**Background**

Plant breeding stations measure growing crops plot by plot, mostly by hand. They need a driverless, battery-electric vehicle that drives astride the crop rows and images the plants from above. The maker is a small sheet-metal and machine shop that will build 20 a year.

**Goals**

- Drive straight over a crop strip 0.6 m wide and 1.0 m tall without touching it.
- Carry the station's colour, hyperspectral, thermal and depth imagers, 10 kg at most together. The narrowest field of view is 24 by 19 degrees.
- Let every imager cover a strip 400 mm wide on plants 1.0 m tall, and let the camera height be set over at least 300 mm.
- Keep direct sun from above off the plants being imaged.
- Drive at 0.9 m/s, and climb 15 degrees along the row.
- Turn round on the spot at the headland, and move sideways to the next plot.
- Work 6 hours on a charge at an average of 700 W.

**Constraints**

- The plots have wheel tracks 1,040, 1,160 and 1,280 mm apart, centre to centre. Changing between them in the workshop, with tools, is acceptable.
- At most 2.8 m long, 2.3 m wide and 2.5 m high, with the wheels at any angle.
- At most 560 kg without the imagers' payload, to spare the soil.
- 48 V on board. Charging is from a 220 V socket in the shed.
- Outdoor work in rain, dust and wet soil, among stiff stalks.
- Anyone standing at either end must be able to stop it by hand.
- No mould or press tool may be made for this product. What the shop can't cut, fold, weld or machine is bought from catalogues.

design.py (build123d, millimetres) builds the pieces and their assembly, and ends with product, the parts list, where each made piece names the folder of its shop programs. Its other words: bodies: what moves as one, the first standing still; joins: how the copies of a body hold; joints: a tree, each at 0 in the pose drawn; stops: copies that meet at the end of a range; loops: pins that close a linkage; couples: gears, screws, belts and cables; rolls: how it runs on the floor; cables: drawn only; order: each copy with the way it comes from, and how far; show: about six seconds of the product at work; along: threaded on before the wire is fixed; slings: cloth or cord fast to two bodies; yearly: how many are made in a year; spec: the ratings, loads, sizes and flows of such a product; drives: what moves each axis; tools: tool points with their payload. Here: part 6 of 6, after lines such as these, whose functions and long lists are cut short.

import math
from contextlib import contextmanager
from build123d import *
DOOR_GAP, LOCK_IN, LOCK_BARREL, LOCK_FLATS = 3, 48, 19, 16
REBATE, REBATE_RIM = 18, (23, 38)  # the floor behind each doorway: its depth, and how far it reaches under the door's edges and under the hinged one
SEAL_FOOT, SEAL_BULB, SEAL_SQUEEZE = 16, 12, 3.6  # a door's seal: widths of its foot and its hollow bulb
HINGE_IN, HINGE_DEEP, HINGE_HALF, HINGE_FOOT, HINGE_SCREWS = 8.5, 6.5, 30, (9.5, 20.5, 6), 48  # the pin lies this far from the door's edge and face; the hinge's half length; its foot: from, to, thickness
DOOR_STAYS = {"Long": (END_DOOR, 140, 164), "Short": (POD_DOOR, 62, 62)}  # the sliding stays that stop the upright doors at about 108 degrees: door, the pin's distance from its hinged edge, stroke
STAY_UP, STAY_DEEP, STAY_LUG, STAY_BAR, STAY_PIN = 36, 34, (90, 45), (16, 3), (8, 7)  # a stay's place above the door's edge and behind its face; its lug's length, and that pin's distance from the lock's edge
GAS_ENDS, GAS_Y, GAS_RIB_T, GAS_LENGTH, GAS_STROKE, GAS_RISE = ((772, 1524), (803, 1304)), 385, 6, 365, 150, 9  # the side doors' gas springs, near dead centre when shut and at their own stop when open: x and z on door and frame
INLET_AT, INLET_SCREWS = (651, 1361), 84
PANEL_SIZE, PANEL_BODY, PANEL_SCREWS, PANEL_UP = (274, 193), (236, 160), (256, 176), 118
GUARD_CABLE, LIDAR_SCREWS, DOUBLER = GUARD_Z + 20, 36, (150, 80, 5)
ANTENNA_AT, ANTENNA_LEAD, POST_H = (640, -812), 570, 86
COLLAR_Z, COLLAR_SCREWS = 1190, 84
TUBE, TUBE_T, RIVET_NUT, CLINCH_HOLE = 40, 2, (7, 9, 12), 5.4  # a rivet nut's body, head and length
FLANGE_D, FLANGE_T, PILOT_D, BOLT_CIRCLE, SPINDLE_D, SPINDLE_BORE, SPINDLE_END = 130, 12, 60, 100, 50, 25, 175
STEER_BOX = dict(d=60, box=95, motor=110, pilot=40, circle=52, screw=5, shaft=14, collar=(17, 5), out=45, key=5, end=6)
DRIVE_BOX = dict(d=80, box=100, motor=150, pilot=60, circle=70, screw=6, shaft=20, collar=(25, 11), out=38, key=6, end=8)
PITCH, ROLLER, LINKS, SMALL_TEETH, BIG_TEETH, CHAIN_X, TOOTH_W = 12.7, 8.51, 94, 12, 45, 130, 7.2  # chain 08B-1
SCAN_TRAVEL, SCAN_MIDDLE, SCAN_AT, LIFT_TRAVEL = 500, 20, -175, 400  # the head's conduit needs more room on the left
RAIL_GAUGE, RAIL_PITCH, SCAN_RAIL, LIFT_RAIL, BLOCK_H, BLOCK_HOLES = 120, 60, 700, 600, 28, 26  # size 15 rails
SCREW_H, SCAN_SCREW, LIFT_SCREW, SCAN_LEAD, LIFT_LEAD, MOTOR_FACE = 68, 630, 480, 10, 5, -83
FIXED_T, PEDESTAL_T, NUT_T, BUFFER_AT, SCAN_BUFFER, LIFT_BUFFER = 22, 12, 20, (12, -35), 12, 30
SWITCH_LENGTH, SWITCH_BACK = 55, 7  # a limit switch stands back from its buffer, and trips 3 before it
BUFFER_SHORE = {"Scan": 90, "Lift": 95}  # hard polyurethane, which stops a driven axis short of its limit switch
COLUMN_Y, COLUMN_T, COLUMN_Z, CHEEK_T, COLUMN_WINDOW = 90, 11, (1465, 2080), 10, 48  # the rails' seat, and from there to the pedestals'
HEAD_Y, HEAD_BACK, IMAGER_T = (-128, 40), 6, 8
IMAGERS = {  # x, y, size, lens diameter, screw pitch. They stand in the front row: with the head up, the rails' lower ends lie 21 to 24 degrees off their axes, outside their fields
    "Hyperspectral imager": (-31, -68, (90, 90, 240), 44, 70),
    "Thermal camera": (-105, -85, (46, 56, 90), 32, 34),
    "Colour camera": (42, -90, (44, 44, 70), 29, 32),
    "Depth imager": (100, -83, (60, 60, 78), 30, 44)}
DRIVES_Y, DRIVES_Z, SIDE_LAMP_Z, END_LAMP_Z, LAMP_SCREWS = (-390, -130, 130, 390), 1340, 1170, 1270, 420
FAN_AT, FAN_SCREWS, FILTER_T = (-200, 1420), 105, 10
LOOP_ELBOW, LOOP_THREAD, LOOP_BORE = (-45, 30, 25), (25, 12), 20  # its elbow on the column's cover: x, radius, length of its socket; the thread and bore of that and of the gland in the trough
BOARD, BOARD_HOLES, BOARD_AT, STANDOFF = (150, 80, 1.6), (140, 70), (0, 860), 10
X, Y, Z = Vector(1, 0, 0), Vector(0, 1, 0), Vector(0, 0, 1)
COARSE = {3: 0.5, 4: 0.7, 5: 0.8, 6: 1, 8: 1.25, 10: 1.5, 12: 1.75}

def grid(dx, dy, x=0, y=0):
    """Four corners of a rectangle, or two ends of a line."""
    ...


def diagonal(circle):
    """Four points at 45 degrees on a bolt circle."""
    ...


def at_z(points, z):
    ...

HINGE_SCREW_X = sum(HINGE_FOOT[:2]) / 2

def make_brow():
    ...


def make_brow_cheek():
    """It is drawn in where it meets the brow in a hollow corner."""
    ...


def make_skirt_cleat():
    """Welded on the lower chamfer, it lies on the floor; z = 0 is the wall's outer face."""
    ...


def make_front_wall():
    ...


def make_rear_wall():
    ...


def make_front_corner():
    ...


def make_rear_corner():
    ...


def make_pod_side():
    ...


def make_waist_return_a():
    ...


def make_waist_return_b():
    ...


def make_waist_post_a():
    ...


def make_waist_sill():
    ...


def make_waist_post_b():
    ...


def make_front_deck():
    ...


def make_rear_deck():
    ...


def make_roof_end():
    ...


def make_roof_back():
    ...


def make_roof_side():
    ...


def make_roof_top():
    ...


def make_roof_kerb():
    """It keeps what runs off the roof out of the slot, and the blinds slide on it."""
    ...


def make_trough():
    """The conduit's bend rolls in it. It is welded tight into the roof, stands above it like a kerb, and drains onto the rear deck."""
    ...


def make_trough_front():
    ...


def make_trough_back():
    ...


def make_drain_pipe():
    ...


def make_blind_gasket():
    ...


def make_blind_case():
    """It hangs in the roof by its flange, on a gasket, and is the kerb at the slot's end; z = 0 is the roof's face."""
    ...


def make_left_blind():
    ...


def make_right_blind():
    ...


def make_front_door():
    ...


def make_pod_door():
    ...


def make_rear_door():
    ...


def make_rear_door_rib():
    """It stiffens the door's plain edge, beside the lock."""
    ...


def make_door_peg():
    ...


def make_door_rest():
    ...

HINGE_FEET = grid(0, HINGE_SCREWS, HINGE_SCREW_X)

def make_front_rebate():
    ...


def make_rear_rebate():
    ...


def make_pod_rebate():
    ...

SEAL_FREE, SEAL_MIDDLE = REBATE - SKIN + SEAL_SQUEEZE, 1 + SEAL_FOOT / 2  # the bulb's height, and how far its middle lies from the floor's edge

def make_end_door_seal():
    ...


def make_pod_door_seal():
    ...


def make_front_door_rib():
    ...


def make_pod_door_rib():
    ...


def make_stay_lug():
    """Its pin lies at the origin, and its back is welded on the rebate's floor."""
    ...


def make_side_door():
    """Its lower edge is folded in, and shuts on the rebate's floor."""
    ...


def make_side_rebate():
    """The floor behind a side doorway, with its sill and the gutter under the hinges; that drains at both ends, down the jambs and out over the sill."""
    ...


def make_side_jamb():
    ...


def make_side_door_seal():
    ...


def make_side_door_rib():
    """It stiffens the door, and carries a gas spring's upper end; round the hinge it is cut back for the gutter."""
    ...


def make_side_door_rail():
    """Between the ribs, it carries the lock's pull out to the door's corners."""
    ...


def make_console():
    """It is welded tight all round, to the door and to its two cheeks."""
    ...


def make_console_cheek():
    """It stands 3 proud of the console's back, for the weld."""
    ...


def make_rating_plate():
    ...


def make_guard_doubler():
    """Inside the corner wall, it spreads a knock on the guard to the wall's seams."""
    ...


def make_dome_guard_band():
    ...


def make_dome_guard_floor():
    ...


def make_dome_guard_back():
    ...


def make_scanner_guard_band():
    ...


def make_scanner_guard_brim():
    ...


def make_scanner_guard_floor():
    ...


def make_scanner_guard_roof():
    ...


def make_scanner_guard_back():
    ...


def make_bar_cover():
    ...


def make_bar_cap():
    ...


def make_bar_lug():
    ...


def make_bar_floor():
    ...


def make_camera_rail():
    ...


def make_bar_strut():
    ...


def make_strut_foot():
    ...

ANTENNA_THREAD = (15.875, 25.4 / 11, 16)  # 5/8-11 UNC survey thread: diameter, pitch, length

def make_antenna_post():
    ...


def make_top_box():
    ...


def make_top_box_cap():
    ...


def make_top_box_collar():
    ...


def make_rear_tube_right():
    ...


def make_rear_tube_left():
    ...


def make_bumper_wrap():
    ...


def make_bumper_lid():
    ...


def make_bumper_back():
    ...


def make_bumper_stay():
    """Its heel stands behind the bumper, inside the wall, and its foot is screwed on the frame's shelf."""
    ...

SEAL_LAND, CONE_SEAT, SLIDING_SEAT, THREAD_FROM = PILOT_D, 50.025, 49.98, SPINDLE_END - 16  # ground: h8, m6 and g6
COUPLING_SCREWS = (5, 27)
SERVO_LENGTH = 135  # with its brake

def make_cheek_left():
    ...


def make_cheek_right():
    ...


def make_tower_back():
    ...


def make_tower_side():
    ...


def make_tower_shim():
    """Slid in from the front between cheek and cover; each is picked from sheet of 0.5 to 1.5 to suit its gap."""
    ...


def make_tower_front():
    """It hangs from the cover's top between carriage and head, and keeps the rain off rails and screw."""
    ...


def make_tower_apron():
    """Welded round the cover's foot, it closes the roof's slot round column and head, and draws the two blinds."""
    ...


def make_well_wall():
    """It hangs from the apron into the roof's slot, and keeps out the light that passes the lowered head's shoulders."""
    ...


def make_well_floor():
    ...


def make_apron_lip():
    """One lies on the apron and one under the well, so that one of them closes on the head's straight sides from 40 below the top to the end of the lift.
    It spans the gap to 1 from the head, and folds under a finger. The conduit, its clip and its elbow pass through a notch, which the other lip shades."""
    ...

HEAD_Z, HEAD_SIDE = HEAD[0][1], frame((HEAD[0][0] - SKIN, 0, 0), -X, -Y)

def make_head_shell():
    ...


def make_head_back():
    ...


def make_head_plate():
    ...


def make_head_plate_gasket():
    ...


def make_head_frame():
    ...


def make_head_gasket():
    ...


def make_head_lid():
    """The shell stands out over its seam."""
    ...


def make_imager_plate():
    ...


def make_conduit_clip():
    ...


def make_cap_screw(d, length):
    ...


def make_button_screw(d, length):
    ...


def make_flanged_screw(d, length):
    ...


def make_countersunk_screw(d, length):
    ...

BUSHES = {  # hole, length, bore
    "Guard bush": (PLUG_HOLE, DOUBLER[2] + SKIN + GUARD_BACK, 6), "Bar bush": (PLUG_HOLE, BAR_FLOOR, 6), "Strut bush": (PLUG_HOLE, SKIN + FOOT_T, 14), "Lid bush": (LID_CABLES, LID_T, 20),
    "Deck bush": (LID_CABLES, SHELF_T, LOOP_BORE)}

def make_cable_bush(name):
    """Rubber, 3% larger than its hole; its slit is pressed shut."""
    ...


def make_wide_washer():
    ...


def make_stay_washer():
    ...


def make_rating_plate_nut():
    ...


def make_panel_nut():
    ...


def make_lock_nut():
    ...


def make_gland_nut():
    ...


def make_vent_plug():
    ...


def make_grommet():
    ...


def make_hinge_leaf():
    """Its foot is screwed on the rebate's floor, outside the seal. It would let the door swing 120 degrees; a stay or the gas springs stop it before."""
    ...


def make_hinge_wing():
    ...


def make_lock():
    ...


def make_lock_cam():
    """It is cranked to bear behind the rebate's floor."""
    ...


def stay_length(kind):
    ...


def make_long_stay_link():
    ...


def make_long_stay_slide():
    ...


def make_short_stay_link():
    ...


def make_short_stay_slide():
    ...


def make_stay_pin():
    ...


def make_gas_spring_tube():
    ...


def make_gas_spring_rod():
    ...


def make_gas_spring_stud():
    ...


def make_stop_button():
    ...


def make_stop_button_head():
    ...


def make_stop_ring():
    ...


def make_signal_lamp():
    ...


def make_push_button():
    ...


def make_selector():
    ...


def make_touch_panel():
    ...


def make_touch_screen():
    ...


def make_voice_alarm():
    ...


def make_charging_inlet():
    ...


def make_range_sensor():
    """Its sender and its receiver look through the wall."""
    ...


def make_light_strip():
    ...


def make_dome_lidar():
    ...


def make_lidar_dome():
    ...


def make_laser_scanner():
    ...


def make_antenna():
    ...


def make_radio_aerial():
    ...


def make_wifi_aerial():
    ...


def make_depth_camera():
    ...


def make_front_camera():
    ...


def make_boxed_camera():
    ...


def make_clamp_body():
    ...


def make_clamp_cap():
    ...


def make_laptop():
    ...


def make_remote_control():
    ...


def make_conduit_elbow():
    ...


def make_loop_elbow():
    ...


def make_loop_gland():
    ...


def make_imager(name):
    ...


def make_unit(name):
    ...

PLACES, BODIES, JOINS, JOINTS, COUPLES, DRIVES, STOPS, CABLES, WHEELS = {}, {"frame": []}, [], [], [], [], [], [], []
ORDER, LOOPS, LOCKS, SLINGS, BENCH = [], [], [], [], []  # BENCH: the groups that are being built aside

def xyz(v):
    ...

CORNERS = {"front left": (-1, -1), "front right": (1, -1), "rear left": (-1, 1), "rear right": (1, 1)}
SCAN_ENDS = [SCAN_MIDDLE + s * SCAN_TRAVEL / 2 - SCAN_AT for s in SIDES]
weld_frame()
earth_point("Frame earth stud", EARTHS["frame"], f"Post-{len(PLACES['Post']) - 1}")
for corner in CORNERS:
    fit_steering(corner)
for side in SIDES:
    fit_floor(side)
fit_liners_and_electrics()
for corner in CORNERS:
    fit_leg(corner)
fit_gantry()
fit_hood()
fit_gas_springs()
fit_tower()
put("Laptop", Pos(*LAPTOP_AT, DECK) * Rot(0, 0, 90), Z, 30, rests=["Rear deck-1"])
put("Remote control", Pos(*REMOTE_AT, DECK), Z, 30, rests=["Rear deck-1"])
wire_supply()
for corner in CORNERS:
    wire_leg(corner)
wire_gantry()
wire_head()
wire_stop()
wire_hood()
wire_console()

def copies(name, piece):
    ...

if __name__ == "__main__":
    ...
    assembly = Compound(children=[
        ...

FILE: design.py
        *copies("Cap screw M6x16", make_cap_screw(6, 16)),  # Cap screw M6x16
        *copies("Cheek left", make_cheek_left()),  # Cheek left
        *copies("Conduit elbow", make_conduit_elbow()),  # Conduit elbow
        *copies("Junction box", make_unit("Junction box")),  # Junction box
        *copies("Countersunk screw M5x20", make_countersunk_screw(5, 20)),  # Countersunk screw M5x20
        *copies("Cheek right", make_cheek_right()),  # Cheek right
        *copies("Button screw M4x8", make_button_screw(4, 8)),  # Button screw M4x8
        *copies("Front deck", make_front_deck()),  # Front deck
        *copies("Rear deck", make_rear_deck()),  # Rear deck
        *copies("Roof end", make_roof_end()),  # Roof end
        *copies("Roof back", make_roof_back()),  # Roof back
        *copies("Roof side", make_roof_side()),  # Roof side
        *copies("Roof top", make_roof_top()),  # Roof top
        *copies("Roof kerb", make_roof_kerb()),  # Roof kerb
        *copies("Trough", make_trough()),  # Trough
        *copies("Trough front", make_trough_front()),  # Trough front
        *copies("Trough back", make_trough_back()),  # Trough back
        *copies("Drain pipe", make_drain_pipe()),  # Drain pipe
        *copies("Front corner", make_front_corner()),  # Front corner
        *copies("Pod side", make_pod_side()),  # Pod side
        *copies("Waist return A", make_waist_return_a()),  # Waist return A
        *copies("Waist post A", make_waist_post_a()),  # Waist post A
        *copies("Waist sill", make_waist_sill()),  # Waist sill
        *copies("Waist post B", make_waist_post_b()),  # Waist post B
        *copies("Waist return B", make_waist_return_b()),  # Waist return B
        *copies("Rear corner", make_rear_corner()),  # Rear corner
        *copies("Rear wall", make_rear_wall()),  # Rear wall
        *copies("Front wall", make_front_wall()),  # Front wall
        *copies("Brow", make_brow()),  # Brow
        *copies("Brow cheek", make_brow_cheek()),  # Brow cheek
        *copies("Skirt cleat", make_skirt_cleat()),  # Skirt cleat
        *copies("Front rebate", make_front_rebate()),  # Front rebate
        *copies("Pod rebate", make_pod_rebate()),  # Pod rebate
        *copies("Rear rebate", make_rear_rebate()),  # Rear rebate
        *copies("Side rebate", make_side_rebate()),  # Side rebate
        *copies("Side jamb", make_side_jamb()),  # Side jamb
        *copies("Stay lug", make_stay_lug()),  # Stay lug
        *copies("Door peg", make_door_peg()),  # Door peg
        *copies("Door rest", make_door_rest()),  # Door rest
        *copies("Front door", make_front_door()),  # Front door
        *copies("Front door rib", make_front_door_rib()),  # Front door rib
        *copies("Hinge leaf", make_hinge_leaf()),  # Hinge leaf
        *copies("Hinge wing", make_hinge_wing()),  # Hinge wing
        *copies("Long stay link", make_long_stay_link()),  # Long stay link
        *copies("Long stay slide", make_long_stay_slide()),  # Long stay slide
        *copies("Short stay link", make_short_stay_link()),  # Short stay link
        *copies("Short stay slide", make_short_stay_slide()),  # Short stay slide
        *copies("Stay pin", make_stay_pin()),  # Stay pin
        *copies("Console", make_console()),  # Console
        *copies("Console cheek", make_console_cheek()),  # Console cheek
        *copies("Pod door", make_pod_door()),  # Pod door
        *copies("Pod door rib", make_pod_door_rib()),  # Pod door rib
        *copies("Side door", make_side_door()),  # Side door
        *copies("Side door rib", make_side_door_rib()),  # Side door rib
        *copies("Side door rail", make_side_door_rail()),  # Side door rail
        *copies("End door seal", make_end_door_seal()),  # End door seal
        *copies("Pod door seal", make_pod_door_seal()),  # Pod door seal
        *copies("Side door seal", make_side_door_seal()),  # Side door seal
        *copies("Lock", make_lock()),  # Lock
        *copies("Lock nut", make_lock_nut()),  # Lock nut
        *copies("Lock cam", make_lock_cam()),  # Lock cam
        *copies("Bar floor", make_bar_floor()),  # Bar floor
        *copies("Camera rail", make_camera_rail()),  # Camera rail
        *copies("Bar strut", make_bar_strut()),  # Bar strut
        *copies("Strut foot", make_strut_foot()),  # Strut foot
        *copies("Bar bush", make_cable_bush("Bar bush")),  # Bar bush
        *copies("Strut bush", make_cable_bush("Strut bush")),  # Strut bush
        *copies("Bar cover", make_bar_cover()),  # Bar cover
        *copies("Bar cap", make_bar_cap()),  # Bar cap
        *copies("Bar lug", make_bar_lug()),  # Bar lug
        *copies("Depth camera", make_depth_camera()),  # Depth camera
        *copies("Cap screw M4x8", make_cap_screw(4, 8)),  # Cap screw M4x8
        *copies("Front camera", make_front_camera()),  # Front camera
        *copies("Boxed camera", make_boxed_camera()),  # Boxed camera
        *copies("Button screw M5x8", make_button_screw(5, 8)),  # Button screw M5x8
        *copies("Rear tube left", make_rear_tube_left()),  # Rear tube left
        *copies("Top box collar", make_top_box_collar()),  # Top box collar
        *copies("Top box", make_top_box()),  # Top box
        *copies("Top box cap", make_top_box_cap()),  # Top box cap
        *copies("Bumper wrap", make_bumper_wrap()),  # Bumper wrap
        *copies("Bumper back", make_bumper_back()),  # Bumper back
        *copies("Bumper lid", make_bumper_lid()),  # Bumper lid
        *copies("Clamp cap", make_clamp_cap()),  # Clamp cap
        *copies("Clamp body", make_clamp_body()),  # Clamp body
        *copies("Bumper stay", make_bumper_stay()),  # Bumper stay
        *copies("Stay washer", make_stay_washer()),  # Stay washer
        *copies("Stop ring", make_stop_ring()),  # Stop ring
        *copies("Stop button", make_stop_button()),  # Stop button
        *copies("Stop button head", make_stop_button_head()),  # Stop button head
        *copies("Panel nut", make_panel_nut()),  # Panel nut
        *copies("Signal lamp", make_signal_lamp()),  # Signal lamp
        *copies("Light strip", make_light_strip()),  # Light strip
        *copies("Antenna post", make_antenna_post()),  # Antenna post
        *copies("Antenna", make_antenna()),  # Antenna
        *copies("Grommet", make_grommet()),  # Grommet
        *copies("Radio aerial", make_radio_aerial()),  # Radio aerial
        *copies("Rear tube right", make_rear_tube_right()),  # Rear tube right
        *copies("Wifi aerial", make_wifi_aerial()),  # Wifi aerial
        *copies("Rear door", make_rear_door()),  # Rear door
        *copies("Rear door rib", make_rear_door_rib()),  # Rear door rib
        *copies("Range sensor", make_range_sensor()),  # Range sensor
        *copies("Blind case", make_blind_case()),  # Blind case
        *copies("Blind gasket", make_blind_gasket()),  # Blind gasket
        *copies("Loop gland", make_loop_gland()),  # Loop gland
        *copies("Gland nut", make_gland_nut()),  # Gland nut
        *copies("Deck bush", make_cable_bush("Deck bush")),  # Deck bush
        *copies("Guard doubler", make_guard_doubler()),  # Guard doubler
        *copies("Scanner guard back", make_scanner_guard_back()),  # Scanner guard back
        *copies("Scanner guard band", make_scanner_guard_band()),  # Scanner guard band
        *copies("Scanner guard floor", make_scanner_guard_floor()),  # Scanner guard floor
        *copies("Scanner guard brim", make_scanner_guard_brim()),  # Scanner guard brim
        *copies("Scanner guard roof", make_scanner_guard_roof()),  # Scanner guard roof
        *copies("Laser scanner", make_laser_scanner()),  # Laser scanner
        *copies("Button screw M3x8", make_button_screw(3, 8)),  # Button screw M3x8
        *copies("Flanged screw M6x12", make_flanged_screw(6, 12)),  # Flanged screw M6x12
        *copies("Guard bush", make_cable_bush("Guard bush")),  # Guard bush
        *copies("Dome guard back", make_dome_guard_back()),  # Dome guard back
        *copies("Dome guard band", make_dome_guard_band()),  # Dome guard band
        *copies("Dome guard floor", make_dome_guard_floor()),  # Dome guard floor
        *copies("Dome lidar", make_dome_lidar()),  # Dome lidar
        *copies("Lidar dome", make_lidar_dome()),  # Lidar dome
        *copies("Rating plate", make_rating_plate()),  # Rating plate
        *copies("Rating plate nut", make_rating_plate_nut()),  # Rating plate nut
        *copies("Charging inlet", make_charging_inlet()),  # Charging inlet
        *copies("Touch panel", make_touch_panel()),  # Touch panel
        *copies("Touch screen", make_touch_screen()),  # Touch screen
        *copies("Selector", make_selector()),  # Selector
        *copies("Green button", make_push_button()),  # Green button
        *copies("Amber button", make_push_button()),  # Amber button
        *copies("Blue button", make_push_button()),  # Blue button
        *copies("Voice alarm", make_voice_alarm()),  # Voice alarm
        *copies("Wide washer", make_wide_washer()),  # Wide washer
        *copies("Button screw M5x16", make_button_screw(5, 16)),  # Button screw M5x16
        *copies("Button screw M5x20", make_button_screw(5, 20)),  # Button screw M5x20
        *copies("Gas spring stud", make_gas_spring_stud()),  # Gas spring stud
        *copies("Gas spring tube", make_gas_spring_tube()),  # Gas spring tube
        *copies("Gas spring rod", make_gas_spring_rod()),  # Gas spring rod
        *copies("Tower back", make_tower_back()),  # Tower back
        *copies("Tower side", make_tower_side()),  # Tower side
        *copies("Tower front", make_tower_front()),  # Tower front
        *copies("Tower apron", make_tower_apron()),  # Tower apron
        *copies("Well wall", make_well_wall()),  # Well wall
        *copies("Well floor", make_well_floor()),  # Well floor
        *copies("Loop elbow", make_loop_elbow()),  # Loop elbow
        *copies("Tower shim", make_tower_shim()),  # Tower shim
        *copies("Apron lip", make_apron_lip()),  # Apron lip
        *copies("Button screw M4x10", make_button_screw(4, 10)),  # Button screw M4x10
        *copies("Left blind", make_left_blind()),  # Left blind
        *copies("Right blind", make_right_blind()),  # Right blind
        *copies("Head shell", make_head_shell()),  # Head shell
        *copies("Head back", make_head_back()),  # Head back
        *copies("Imager plate", make_imager_plate()),  # Imager plate
        *copies("Head frame", make_head_frame()),  # Head frame
        *copies("Head gasket", make_head_gasket()),  # Head gasket
        *copies("Vent plug", make_vent_plug()),  # Vent plug
        *copies("Conduit clip", make_conduit_clip()),  # Conduit clip
        *copies("Head plate", make_head_plate()),  # Head plate
        *copies("Head plate gasket", make_head_plate_gasket()),  # Head plate gasket
        *copies("Head switch", make_unit("Head switch")),  # Head switch
        *copies("Colour camera", make_imager("Colour camera")),  # Colour camera
        *copies("Hyperspectral imager", make_imager("Hyperspectral imager")),  # Hyperspectral imager
        *copies("Thermal camera", make_imager("Thermal camera")),  # Thermal camera
        *copies("Depth imager", make_imager("Depth imager")),  # Depth imager
        *copies("Head lid", make_head_lid()),  # Head lid
        *copies("Laptop", make_laptop()),  # Laptop
        *copies("Remote control", make_remote_control()),  # Remote control
    ])


def made(material, finish, *names, **words):
    return {name: {"folder": name.lower().replace(" ", "_"), "material": material, "finish": finish, **words} for name in names}


def bought(what, finish, material, grams, *threads, **words):
    return {"bought": what, "finish": finish, "material": material, "grams": grams, **({"threads": [t for some in threads for t in some]} if threads else {}), **words}


def thread(male, d, points, along, depth, pitch=None):
    return [{"male": male, "d": d, "pitch": pitch or COARSE[d], "from": xyz(p), "to": xyz(Vector(p) + along * depth)} for p in points]


ORIGIN = [(0, 0, 0)]
WHITE, SLATE, BLACK, YELLOW = "#f2f2f0 paint", "#4d5b68 paint", "#16171a paint", "#e8cc1e paint"
SHEET, PLATE, MILD, S355, C45, RACE = "aluminium 5052-H32", "aluminium 6061-T6", "mild steel S235", "structural steel S355", "steel C45", "bearing steel 100Cr6"
TOUGH = "alloy steel 42CrMo4"  # as sold, quenched and tempered to 30 HRC
BARREL = thread(True, 22, ORIGIN, -Z, 14, 1.5)
STANDARDS = {"Cap screw": "ISO4762", "Button screw": "ISO7380", "Countersunk screw": "ISO10642", "Hexagon bolt": "ISO4017", "Set screw": "ISO4026"}  # every screw and plain nut goes in with medium thread-locking compound
STEER_UNIT, DRIVE_UNIT = "servo gearmotor 48 V 400 W, planetary 25:1, absolute encoder", "servo gearmotor 48 V 750 W, 3500 rpm at most, planetary 25:1 with output bearings for 4 kN, encoder, 24 V spring-applied brake"
SERVOS = {kind: f"servo motor 48 V 200 W with encoder and 24 V spring-applied brake, for the {kind.lower()}" for kind in ("Scan", "Lift")}
BLIND_UNIT = "spring-wound roll-up way cover with flanged case, 408 wide, 600 stroke, lightproof coated fabric"
SCREW_SIZES = {"Scan": (SCAN_LEAD, SCAN_SCREW, SCAN_RAIL), "Lift": (LIFT_LEAD, LIFT_SCREW, LIFT_RAIL)}
WHEEL_UNIT, HINGE_UNIT, LOCK_UNIT = "agricultural wheel 12 inch with lugged pneumatic tyre 560 x 140, 360 kg", "concealed torque hinge 1.2 N m, aluminium, weld-on wing, screw-on foot, loose pin", "flush quarter-turn cabinet lock with detent"
GAS_UNIT = f"gas spring 6/15, stroke {GAS_STROKE}, length {GAS_LENGTH}, 120 N, ball sockets"
STOP_UNIT, PANEL_UNIT, DOME_UNIT = "mushroom emergency stop switch, two NC contacts, 24 V, plug-in", "touch panel 10 inch, 24 V 8 W", "360 degree dome lidar 24 V 7 W"

PIECES = {
    **made(MILD, "grey paint", "Top beam", "Short rail", "Long rail", "Gantry beam", "Post", "Foot tube", "Bridge beam", "Ledger", "Cable shelf", "Tie bar", "Spring hanger", "Hinge bracket"),
    **made(S355, "grey paint", "Leg pad", "Lashing plate", "Bumper shelf", "Bumper stay"),
    **made(S355, SLATE, "Leg arm", "Leg top plate", "Leg gusset", "Leg stiffener", "Leg end rib", "Leg slant rib", "Jack lug"),
    **made("wear steel 450 HB", SLATE, "Stalk guard"),
    **made(SHEET, SLATE, "Leg box", "Leg box top", "Leg box floor", "Chain cover A", "Chain cover B", "Front door", "Front door rib", "Rear door", "Rear door rib", "Console", "Console cheek",
           "Bar floor", "Bar cover", "Bar cap", "Bar lug", "Strut foot"),
    **made("aluminium 6063-T6", SLATE, "Bar strut", "Camera rail"),
    **made(SHEET, WHITE, "Front wall", "Rear wall", "Front corner", "Rear corner", "Pod side", "Waist return A", "Waist return B", "Waist post A", "Waist sill", "Waist post B", "Front deck", "Rear deck", "Roof end", "Roof side", "Roof top",
           "Roof back", "Trough", "Trough front", "Trough back", "Brow", "Brow cheek", "Skirt cleat", "Front rebate", "Pod rebate", "Rear rebate", "Side rebate", "Side jamb", "Stay lug", "Door rest",
           "Tower front", "Tower apron", "Well wall", "Well floor", "Head plate",
           "Pod door", "Pod door rib", "Tunnel liner", "Chamber end wall", "Chamber side wall", "Pod floor", "Tower back", "Tower side", "Head shell", "Head back", "Head frame", "Head lid", "Imager plate"),
    **made("aluminium 6063-T6", WHITE, "Roof kerb", "Drain pipe", "Door peg"),
    **made("rubber EPDM", "black rubber", "Apron lip", "Leg boot"),
    **made("foam", "black rubber", "Blind gasket", "Head gasket", "Head plate gasket", "End rib pad", "Slant rib pad"),  # closed-cell EPDM sponge
    **made(SHEET, BLACK, "Side door", "Side door rib", "Side door rail"),
    **made(MILD, BLACK, "Top box", "Top box cap", "Top box collar", "Rear tube left", "Rear tube right", "Bumper wrap", "Bumper lid", "Bumper back"),
    **made(SHEET, YELLOW, "Dome guard back", "Dome guard band", "Dome guard floor", "Scanner guard back", "Scanner guard band", "Scanner guard brim", "Scanner guard floor", "Scanner guard roof"),
    **made(SHEET, "grey paint", "Battery tray"),
    **made(SHEET, "aluminium", "Power tray", "Computer tray", "Rating plate", "Bearing cap", "Guard doubler", "Heat shield", "Liner shim", "Tower shim"),
    **made(PLATE, "aluminium", "Bearing housing", "Gear case", "Gear lid", "Motor plate", "Bed", "Saddle", "Cheek left", "Cheek right", "Fixed pedestal", "Floating pedestal", "Motor pedestal", "Scan nut bracket", "Lift nut bracket", "Antenna post"),
    **made(PLATE, WHITE, "Conduit clip"),
    **made(PLATE, "black anodised aluminium", "Column plate", "Lift carriage"),
    **made(C45, "blackened steel", "Spindle"),
    **made(TOUGH, "blackened steel", "Steering gear", "Steering pinion"),
    **made("FR4", "green", "Stop board"),
    **{name: {"bought": f"{STANDARDS[kind]} {size}", "finish": "stainless steel" if kind == "Button screw" else "zinc steel"} for name in PLACES for kind, _, size in [name.rpartition(" ")] if kind in STANDARDS},
    "Rivet nut": bought("countersunk blind rivet nut M5, flush head, steel", "zinc steel", "steel", 2, thread(False, 5, [(0, 0, -4)], -Z, RIVET_NUT[2] - 4)),
    **{f"Flanged screw M6x{length}": bought(f"flanged button head screw M6 x {length}, stainless", "stainless steel", "stainless steel 304", 4, thread(True, 6, ORIGIN, -Z, length)) for length in (10, 12)},
    **{name: bought(f"slit rubber cable bush for a {hole} mm hole, {length} long, bore {bore}", "black rubber", "rubber EPDM", round(hole ** 2 * length / 1200)) for name, (hole, length, bore) in BUSHES.items()},
    **{name: bought(f"self-adhesive door seal, hollow EPDM rubber profile {SEAL_FOOT} wide and {SEAL_FREE:g} high, {metres} m, vulcanised into a ring", "black rubber", "rubber EPDM", round(50 * metres))
       for name, metres in (("End door seal", 2.0), ("Pod door seal", 1.7), ("Side door seal", 3.1))},
    **{name: bought(f"self-adhesive sealing strip, closed-cell EPDM sponge, {metres} m", "grey rubber", "foam", round(15 * metres)) for name, metres in (("Skirt seal", 3.1), ("Liner seal", 1.4), ("Corner seal", 0.8))},
    **{f"{kind} stay {part}": bought(f"sliding door stay, flat, {stay_length(kind):.0f} between eyes, stroke {stroke}", "zinc steel", "steel", round(0.37 * length))
       for kind, (_, _, stroke) in DOOR_STAYS.items() for part, length in (("link", 0.7 * stroke + 60), ("slide", stay_length(kind)))},
    "Stay pin": bought(f"shoulder screw {STAY_PIN[0]} x {STAY_PIN[1]}, M6, low head", "zinc steel", "steel", 8, thread(True, 6, ORIGIN, -Z, 8)),
    "Vent plug": bought("vent and drain plug M12 x 1.5, IP66", "grey plastic", "PA6", 2, thread(True, 12, ORIGIN, -Z, IMAGER_T - 0.5, 1.5)),
    "Blind case": bought(BLIND_UNIT, "aluminium", "aluminium", 600),
    **{name: bought(BLIND_UNIT, "black rubber", "fabric", grams, flexible=True) for name, grams in (("Left blind", 20), ("Right blind", 110))},
    "Battery strap": bought("lashing strap 25 mm with cam buckle, polyester webbing, 250 daN", "black rubber", "fabric", 70, flexible=True),
    "Wide washer": bought("large or penny washer M5, 20 x 1.2, stainless", "stainless steel", "stainless steel 304", 3),
    "Stay washer": bought("heavy washer DIN 7349 M8, 21 x 4, zinc steel", "zinc steel", "steel", 9),
    "Bed shim": bought("peelable shim washer 5.3 x 20 x 1, stainless", "stainless steel", "stainless steel 304", 2),
    "Bore plug": bought("sealing plug for a 25 mm bore", "black rubber", "TPE", 3),
    "Tab washer": bought("tab washer MB10, DIN 5406", "steel", "steel", 16),
    "Fan filter": bought("fan filter 120 mm with guard and G3 mat", "black plastic", "ABS", 45),
    "Range sensor": bought("ultrasonic range sensor 24 V 1 W, IP67, self-adhesive", "white plastic", "ABS", 70),
    "Clinch nut": {"bought": "CLINCH M4"}, "Lid dowel": {"bought": "ISO2338 5x16"}, "Thin nut": {"bought": "ISO4035 M12x1"},
    "Plate washer": {"bought": "ISO7089 M8"}, "Rating plate nut": {"bought": "ISO4032 M3"}, "Earth nut": {"bought": "ISO7040 M5"},
    "Earth stud": bought("weld stud M5 x 12, ISO 13918 PT, aluminium AlMg3", "aluminium", SHEET, 1, thread(True, 5, [(0, 0, 2)], Z, 10)),
    "Frame earth stud": bought("weld stud M5 x 12, ISO 13918 PT, steel 4.8, copper plated", "copper plated steel", MILD, 2, thread(True, 5, [(0, 0, 2)], Z, 10)),
    "Earth lug": bought("crimp ring lug M5, for two 2.5 mm2 wires", "tin", "copper", 2),
    "Stop sleeve": bought("hardened steel spacer 12.5 x 20 x 9", "blackened steel", C45, 14),
    "Pinion bush": bought("wrapped composite bush 25 x 28 x 10", "bronze", "steel", 9),
    "Circlip": bought("shaft circlip DIN 471 10 x 1, groove 9.6 x 1.1", "blackened steel", "spring steel", 0.4, flexible=True),
    "Gas spring tube": bought(GAS_UNIT, "black paint", MILD, 90),
    "Gas spring rod": bought(GAS_UNIT, "chrome", C45, 46),
    "Gas spring stud": bought(GAS_UNIT, "zinc steel", "steel", 6, thread(True, 6, ORIGIN, -Z, 10)),
    **{name: bought(f"conduit fitting 25 mm, M25, {shape}, IP68, with an insert that seals and grips five leads", "black plastic", "PA6", grams, thread(True, LOOP_THREAD[0], ORIGIN, -Z, LOOP_THREAD[1], 1.5))
       for name, shape, grams in (("Loop elbow", "swept elbow", 50), ("Loop gland", "straight", 25))},
    "Gland nut": bought("gland lock nut M25 x 1.5", "black plastic", "PA6", 4, thread(False, LOOP_THREAD[0], ORIGIN, Z, 6, 1.5)),
    "Fixed bearing outer": {"bought": "BEARING 6001"}, "Fixed bearing inner": {"bought": "BEARING 6001"}, "Floating bearing outer": {"bought": "BEARING 6000"}, "Floating bearing inner": {"bought": "BEARING 6000"},
    "Bearing cup": bought("taper roller bearing 32010, 50 x 80 x 20", "ground steel", RACE, 120),
    "Bearing cone": bought("taper roller bearing 32010, 50 x 80 x 20", "ground steel", RACE, 250),
    "Shaft seal": bought("rotary shaft seal 60 x 80 x 8, type A, nbr", "black rubber", "rubber", 40),
    "Hub seal": bought("rotary shaft seal 64 x 80 x 8, type A, nbr", "black rubber", "rubber", 35),
    "Spindle key": bought("parallel key DIN6885 A 14 x 9 x 40", "steel", C45, 36),
    "Spindle nut": bought("bearing nut KM10, DIN 981, M50 x 1.5", "steel", "steel", 140, thread(False, SPINDLE_D, ORIGIN, Z, 11, 1.5)),
    "Sprocket washer": bought("large or penny washer M8, 30 x 1.5, zinc steel", "zinc steel", "steel", 8),
    "Standoff": bought("brass pillar M3, 10 long, tapped through", "brass", "brass", 2, thread(False, 3, ORIGIN, Z, STANDOFF)),
    "Panel nut": bought("panel nut M22 x 1.5", "grey plastic", "PA6", 4, thread(False, 22, ORIGIN, Z, 6, 1.5)),
    "Grommet": bought("slit rubber grommet 4 x 16.5", "black rubber", "rubber", 1),
    **{name: entry for kind, g, unit, grams in (("Steering", STEER_BOX, STEER_UNIT, (2400, 100)), ("Drive", DRIVE_BOX, DRIVE_UNIT, (5600, 210))) for name, entry in (
        (f"{kind} gearmotor", bought(unit, "black paint", "aluminium", grams[0], thread(False, g["screw"], at_z(diagonal(g["circle"]), 0), -Z, 14))),
        (f"{kind} gearmotor shaft", bought(unit, "steel", "steel", grams[1], thread(False, g["end"], [(0, 0, g["out"])], -Z, 20))))},
    "Chain": bought(f"roller chain 08B-1, simplex, {LINKS} pitches", "grey steel", "steel", 830),
    "Wheel sprocket": bought("sprocket 08B-1, 45 teeth, hub finished to 64, bore 50 with keyway", "blackened steel", "steel", 1700),
    "Motor sprocket": bought("sprocket 08B-1, 12 teeth, hardened, bore 20 with keyway", "blackened steel", "steel", 150),
    "Rim": bought(WHEEL_UNIT, "#a9adb3 paint", "steel", 4200),
    "Tyre": bought(WHEEL_UNIT, "black rubber", "rubber", 6000),
    **{name: entry for kind, (lead, length, rail) in SCREW_SIZES.items() for screw in [f"ball screw and nut 16 x {lead}, thread {length} long, black chrome plated, with wipers"] for guide in [f"profile rail 15 with two sealed carriages, {rail} long, black chrome plated"] for name, entry in (
        (f"{kind} screw", bought(screw, "blackened steel", "bearing steel", round(1.5 * length + 40), thread(True, 12, [(0, 0, -36)], Z, 14, 1))),
        (f"{kind} nut", bought(screw, "grey steel", "bearing steel", 220)),
        (f"{kind} rail", bought(guide, "blackened steel", "bearing steel", round(1.45 * rail))),
        (f"{kind} block", bought(guide, "blackened steel", "bearing steel", 180, thread(False, 4, at_z(grid(BLOCK_HOLES, BLOCK_HOLES), BLOCK_H), -Z, 6))),
        (f"{kind} servo", bought(SERVOS[kind], "black paint", "aluminium", 9 * SERVO_LENGTH)),
        (f"{kind} servo shaft", bought(SERVOS[kind], "steel", "steel", 100)),
        (f"{kind} buffer", bought(f"polyurethane rubber buffer 15 x {SCAN_BUFFER if kind == 'Scan' else LIFT_BUFFER}, {BUFFER_SHORE[kind]} Shore A, with M4 stud", "black rubber", "rubber PU", 8, thread(True, 4, ORIGIN, -Z, 10))))},
    "Coupling": bought("bellows coupling 30 x 32 with clamping hubs, bores 10 and 14", "aluminium", "aluminium", 45, thread(False, 3, [(10.5, -0.5, z) for z in COUPLING_SCREWS], -Y, 9)),
    **{name: bought(f"inductive proximity switch M12, 24 V, {reach}", "nickel", "brass", 30, thread(True, 12, ORIGIN, -Z, SWITCH_LENGTH, 1))
       for name, reach in (("Home switch", "range 4 mm"), ("Limit switch", "range 10 mm on all metals"))},
    "Hinge leaf": bought(HINGE_UNIT, "aluminium", "aluminium 6061-T6", 20, thread(False, 5, at_z(HINGE_FEET, -REBATE), Z, HINGE_FOOT[2]), thread(False, 5, [(HINGE_SCREW_X, 0, -REBATE)], Z, 10)),
    "Hinge wing": bought(HINGE_UNIT, "aluminium", "aluminium 6061-T6", 12),
    "Lock": bought(LOCK_UNIT, "chrome", "zinc", 110, thread(True, LOCK_BARREL, ORIGIN, -Z, 16, 1)),
    "Lock cam": bought(LOCK_UNIT, "zinc steel", "steel", 24),
    "Lock nut": bought("lock nut M19 x 1", "zinc steel", "steel", 6, thread(False, LOCK_BARREL, ORIGIN, Z, 4, 1)),
    "Stop button": bought(STOP_UNIT, "black plastic", "PA6", 45, BARREL),
    "Stop button head": bought(STOP_UNIT, "red plastic", "PA6", 14),
    "Stop ring": bought("yellow legend ring 60 mm for stop buttons", "yellow plastic", "ABS", 3),
    "Signal lamp": bought("dome signal lamp 70 mm, LED 24 V 3 W, three colours", "#cfdcec plastic", "PC", 70, BARREL),
    "Selector": bought("selector switch 22 mm, off and on, 60 V 1 A", "black plastic", "PA6", 40, BARREL),
    **{f"{colour} button": bought(f"push button 22 mm, 24 V, {colour.lower()}", finish, "PA6", 35, BARREL) for colour, finish in (("Green", "#22a863 plastic"), ("Amber", "#f08a1c plastic"), ("Blue", "#1e78d2 plastic"))},
    "Touch panel": bought(PANEL_UNIT, "#c9cbcc plastic", "ABS", 900, thread(False, 4, at_z(grid(*PANEL_SCREWS), 0), Z, 7)),
    "Touch screen": bought(PANEL_UNIT, "#7f9bd6 plastic", "glass", 100),
    "Voice alarm": bought("voice alarm 24 V 5 W", "#8d93a3 plastic", "ABS", 120, thread(False, 4, at_z(grid(60, 0), 0), Z, 10)),
    "Charging inlet": bought("DC charging inlet 60 V 30 A, IP67, two poles, two pilot pins, and a switch with two NC contacts that the plug opens", "black plastic", "PA6", 70, thread(False, 4, at_z(grid(INLET_SCREWS, 0), 0), Z, 8)),
    "Light strip": bought("LED marker strip 24 V 2 W, self-adhesive", "black plastic", "PC", 40),
    "Dome lidar": bought(DOME_UNIT, "aluminium", "aluminium", 240, thread(False, 3, at_z(grid(LIDAR_SCREWS, LIDAR_SCREWS), 0), Z, 8)),
    "Lidar dome": bought(DOME_UNIT, "#1d3560 plastic", "PC", 25),
    "Laser scanner": bought("270 degree laser scanner 24 V 3 W", "black plastic", "PC", 150, thread(False, 3, at_z(grid(LIDAR_SCREWS, LIDAR_SCREWS), 0), Z, 8)),
    "Antenna": bought("GNSS survey antenna 150 mm, 5/8-11 thread", "white plastic", "ASA", 400, thread(False, ANTENNA_THREAD[0], ORIGIN, Z, ANTENNA_THREAD[2] + 2, round(ANTENNA_THREAD[1], 3))),
    "Radio aerial": bought("whip aerial 433 MHz, stud mount", "black plastic", "brass", 60, thread(True, 12, ORIGIN, -Z, 14, 1)),
    "Wifi aerial": bought("whip aerial 2.4 GHz, stud mount", "black plastic", "brass", 40, thread(True, 12, ORIGIN, -Z, 14, 1)),
    "Depth camera": bought("time-of-flight depth camera with foot, USB 5 V 6 W", "#d8dadc paint", "aluminium", 480),
    "Front camera": bought("navigation camera with foot, USB 5 V 2 W", "black plastic", "ABS", 90),
    "Boxed camera": bought("row-following camera in a weatherproof case, USB 5 V 4 W", "white plastic", "ASA", 420),
    "Clamp body": bought("tube clamp 32 mm, half with boss", "black paint", "aluminium", 140),
    "Clamp cap": bought("tube clamp 32 mm, tapped half", "black paint", "aluminium", 120, thread(False, 6, [(x, 0.5, 0) for x, _ in grid(COLLAR_SCREWS, 0)], Y, 11.5)),
    "Laptop": bought("service laptop 15 inch", "#2b2f3a plastic", "ABS", 1900, prop=True),

    "Remote control": bought("hand-held radio remote control 433 MHz, with two sticks and a stop key", "#d8432a plastic", "ABS", 520, prop=True),
    "Conduit elbow": bought("conduit elbow 25 mm, M22", "black plastic", "PA6", 40, thread(True, 22, ORIGIN, -Z, CHEEK_T, 1.5)),
    **{name: bought(what, "#30343a paint", "aluminium", grams, thread(False, 4, at_z(grid(IMAGERS[name][4], IMAGERS[name][4])[::3], 0), Z, 10)) for name, what, grams in (
        ("Hyperspectral imager", "hyperspectral imager 400 to 1000 nm, field 38 degrees, 24 V 15 W", 2200), ("Thermal camera", "thermal camera 640 x 512, field 24 x 19 degrees, 24 V 4 W", 420),
        ("Colour camera", "industrial colour camera with C-mount lens, field 48 x 36 degrees, 24 V 4 W", 260), ("Depth imager", "depth camera 850 nm, field 59 x 45 degrees, 24 V 6 W", 480))},
    **{name: bought(what, finish, "PA6-GF30 V0" if "plastic" in finish else "aluminium", grams) for name, what, finish, grams in (
        ("Servo drive", "servo drive 48 V, 20 A rated, 60 A peak, CAN, safe torque off, through terminals for a brake, IP54", "#2a4a78 paint", 450),
        ("Converter", "DC converter 48 V to 24 V 20 A with remote on and off, IP67", "aluminium", 550), ("Contactor", "sealed DC contactor 48 V 200 A with precharge and mirror contact, coil 24 V", "black plastic", 430),
        ("Main fuse", "covered fuse holder with fuse 58 V 125 A", "black plastic", 120), ("Isolator", "battery isolator switch 48 V 250 A, IP67", "red plastic", 260),
        ("Charge relay", "sealed DC relay 60 V 40 A, coil 12 V", "black plastic", 150), ("Fuse block", "covered fuse block 58 V with two fuses 25 A", "black plastic", 110),
        ("Brake chopper", "brake chopper 48 V 50 A, set to 60 V, IP54", "aluminium", 250), ("Brake resistor", "aluminium-clad brake resistor 1.5 ohm, 1 kW for 60 s, with a two-pole NC thermal switch, IP65", "aluminium", 1100),
        ("Safety relay", "safety relay 24 V 3 W, PL e, two pulsed channels, monitored reset, feedback loop, four force-guided contacts 6 A", "yellow plastic", 300),
        ("Release box", "brake release box with buffer battery 24 V 1.2 Ah and a hold-to-run button on its lead", "grey plastic", 400),
        ("Remote receiver", "radio remote control receiver 433 MHz, 24 V 3 W, CAN, two stop contacts PL d, IP65", "grey plastic", 280),
        ("Terminal block", "covered two-pole fused terminal block 24 V 20 A", "grey plastic", 220), ("Junction box", "junction box with feed-through sockets for 24 V, Ethernet and switches, IP65", "grey plastic", 150),
        ("Distribution block", "covered two-pole fused distribution block 250 A", "grey plastic", 380), ("Computer", "fanless industrial computer 24 V 60 W", "#30343a paint", 2100),
        ("Motion controller", "motion controller with two CAN ports and ten 2 A outputs, 24 V 6 W", "#30343a paint", 480), ("Network switch", "Ethernet switch 24 V 5 W, with 24 V on four ports", "#2a4a78 paint", 320),
        ("Head switch", "Ethernet switch 24 V 5 W, four gigabit ports with 24 V and PTP clock, 2.5 gigabit uplink", "#2a4a78 paint", 240),
        ("Satellite receiver", "RTK satellite receiver with inertial unit, 24 V 4 W", "aluminium", 330))},
    "Battery": bought("LiFePO4 battery pack 51.2 V 60 Ah with protection board, thermistor and CAN, two handles, IP65", "#2f5d9b paint", "steel", 27000),
    "Fan": bought("fan 120 x 25, 24 V 4 W", "black plastic", "PBT-GF30", 160, thread(False, 4, at_z(grid(FAN_SCREWS, FAN_SCREWS), 0), Z, 25)),
    "Lamp bar": bought("halogen lamp bar 24 V 35 W, low flicker", "aluminium", "aluminium", 450, thread(False, 5, at_z(grid(LAMP_SCREWS, 0), 0), Z, 12)),
}
PIECES["Antenna post"]["threads"] = thread(False, 8, ORIGIN, Z, 18) + thread(True, ANTENNA_THREAD[0], [(0, 0, POST_H + 4)], Z, ANTENNA_THREAD[2] - 4, round(ANTENNA_THREAD[1], 3))
PIECES["Spindle"]["threads"] = thread(False, 12, at_z(diagonal(BOLT_CIRCLE), 0), Z, FLANGE_T) + thread(True, SPINDLE_D, [(0, 0, SPINDLE_END)], -Z, SPINDLE_END - THREAD_FROM, 1.5)

STEER_ALL = lambda angle: {f"steer {corner}": angle for corner in CORNERS}
product = {
    "name": "Straddle crop phenotyping vehicle",
    "yearly": 20,
    "pieces": PIECES,
    "bodies": BODIES,
    "joins": JOINS,
    "joints": JOINTS,
    "stops": STOPS,
    "loops": LOOPS,
    "slings": SLINGS,
    "couples": COUPLES,
    "drives": DRIVES,
    "tools": [{"on": "Imager plate-1", "at": [SCAN_AT, sum(HEAD_Y) / 2, HEAD_Z], "payload_kg": 10}],
    "rolls": {"along": [0, -1, 0], "wheels": WHEELS},
    "cables": CABLES,
    "order": ORDER,
    "show": [
        {"move": {"roll": 900}, "seconds": 1.5},
        {"move": {"lift": -LIFT_TRAVEL, "scan": SCAN_ENDS[0]}, "seconds": 1},
        {"move": {"scan": SCAN_ENDS[1]}, "seconds": 1.5},
        {"move": {"lift": 0, "scan": 0}, "seconds": 1},
        {"move": STEER_ALL(90), "seconds": 1},
        {"move": STEER_ALL(0), "seconds": 1}],
    "spec": {"grams": 560000, "volts": 48, "watts": 700, "run_hours": 6},
}
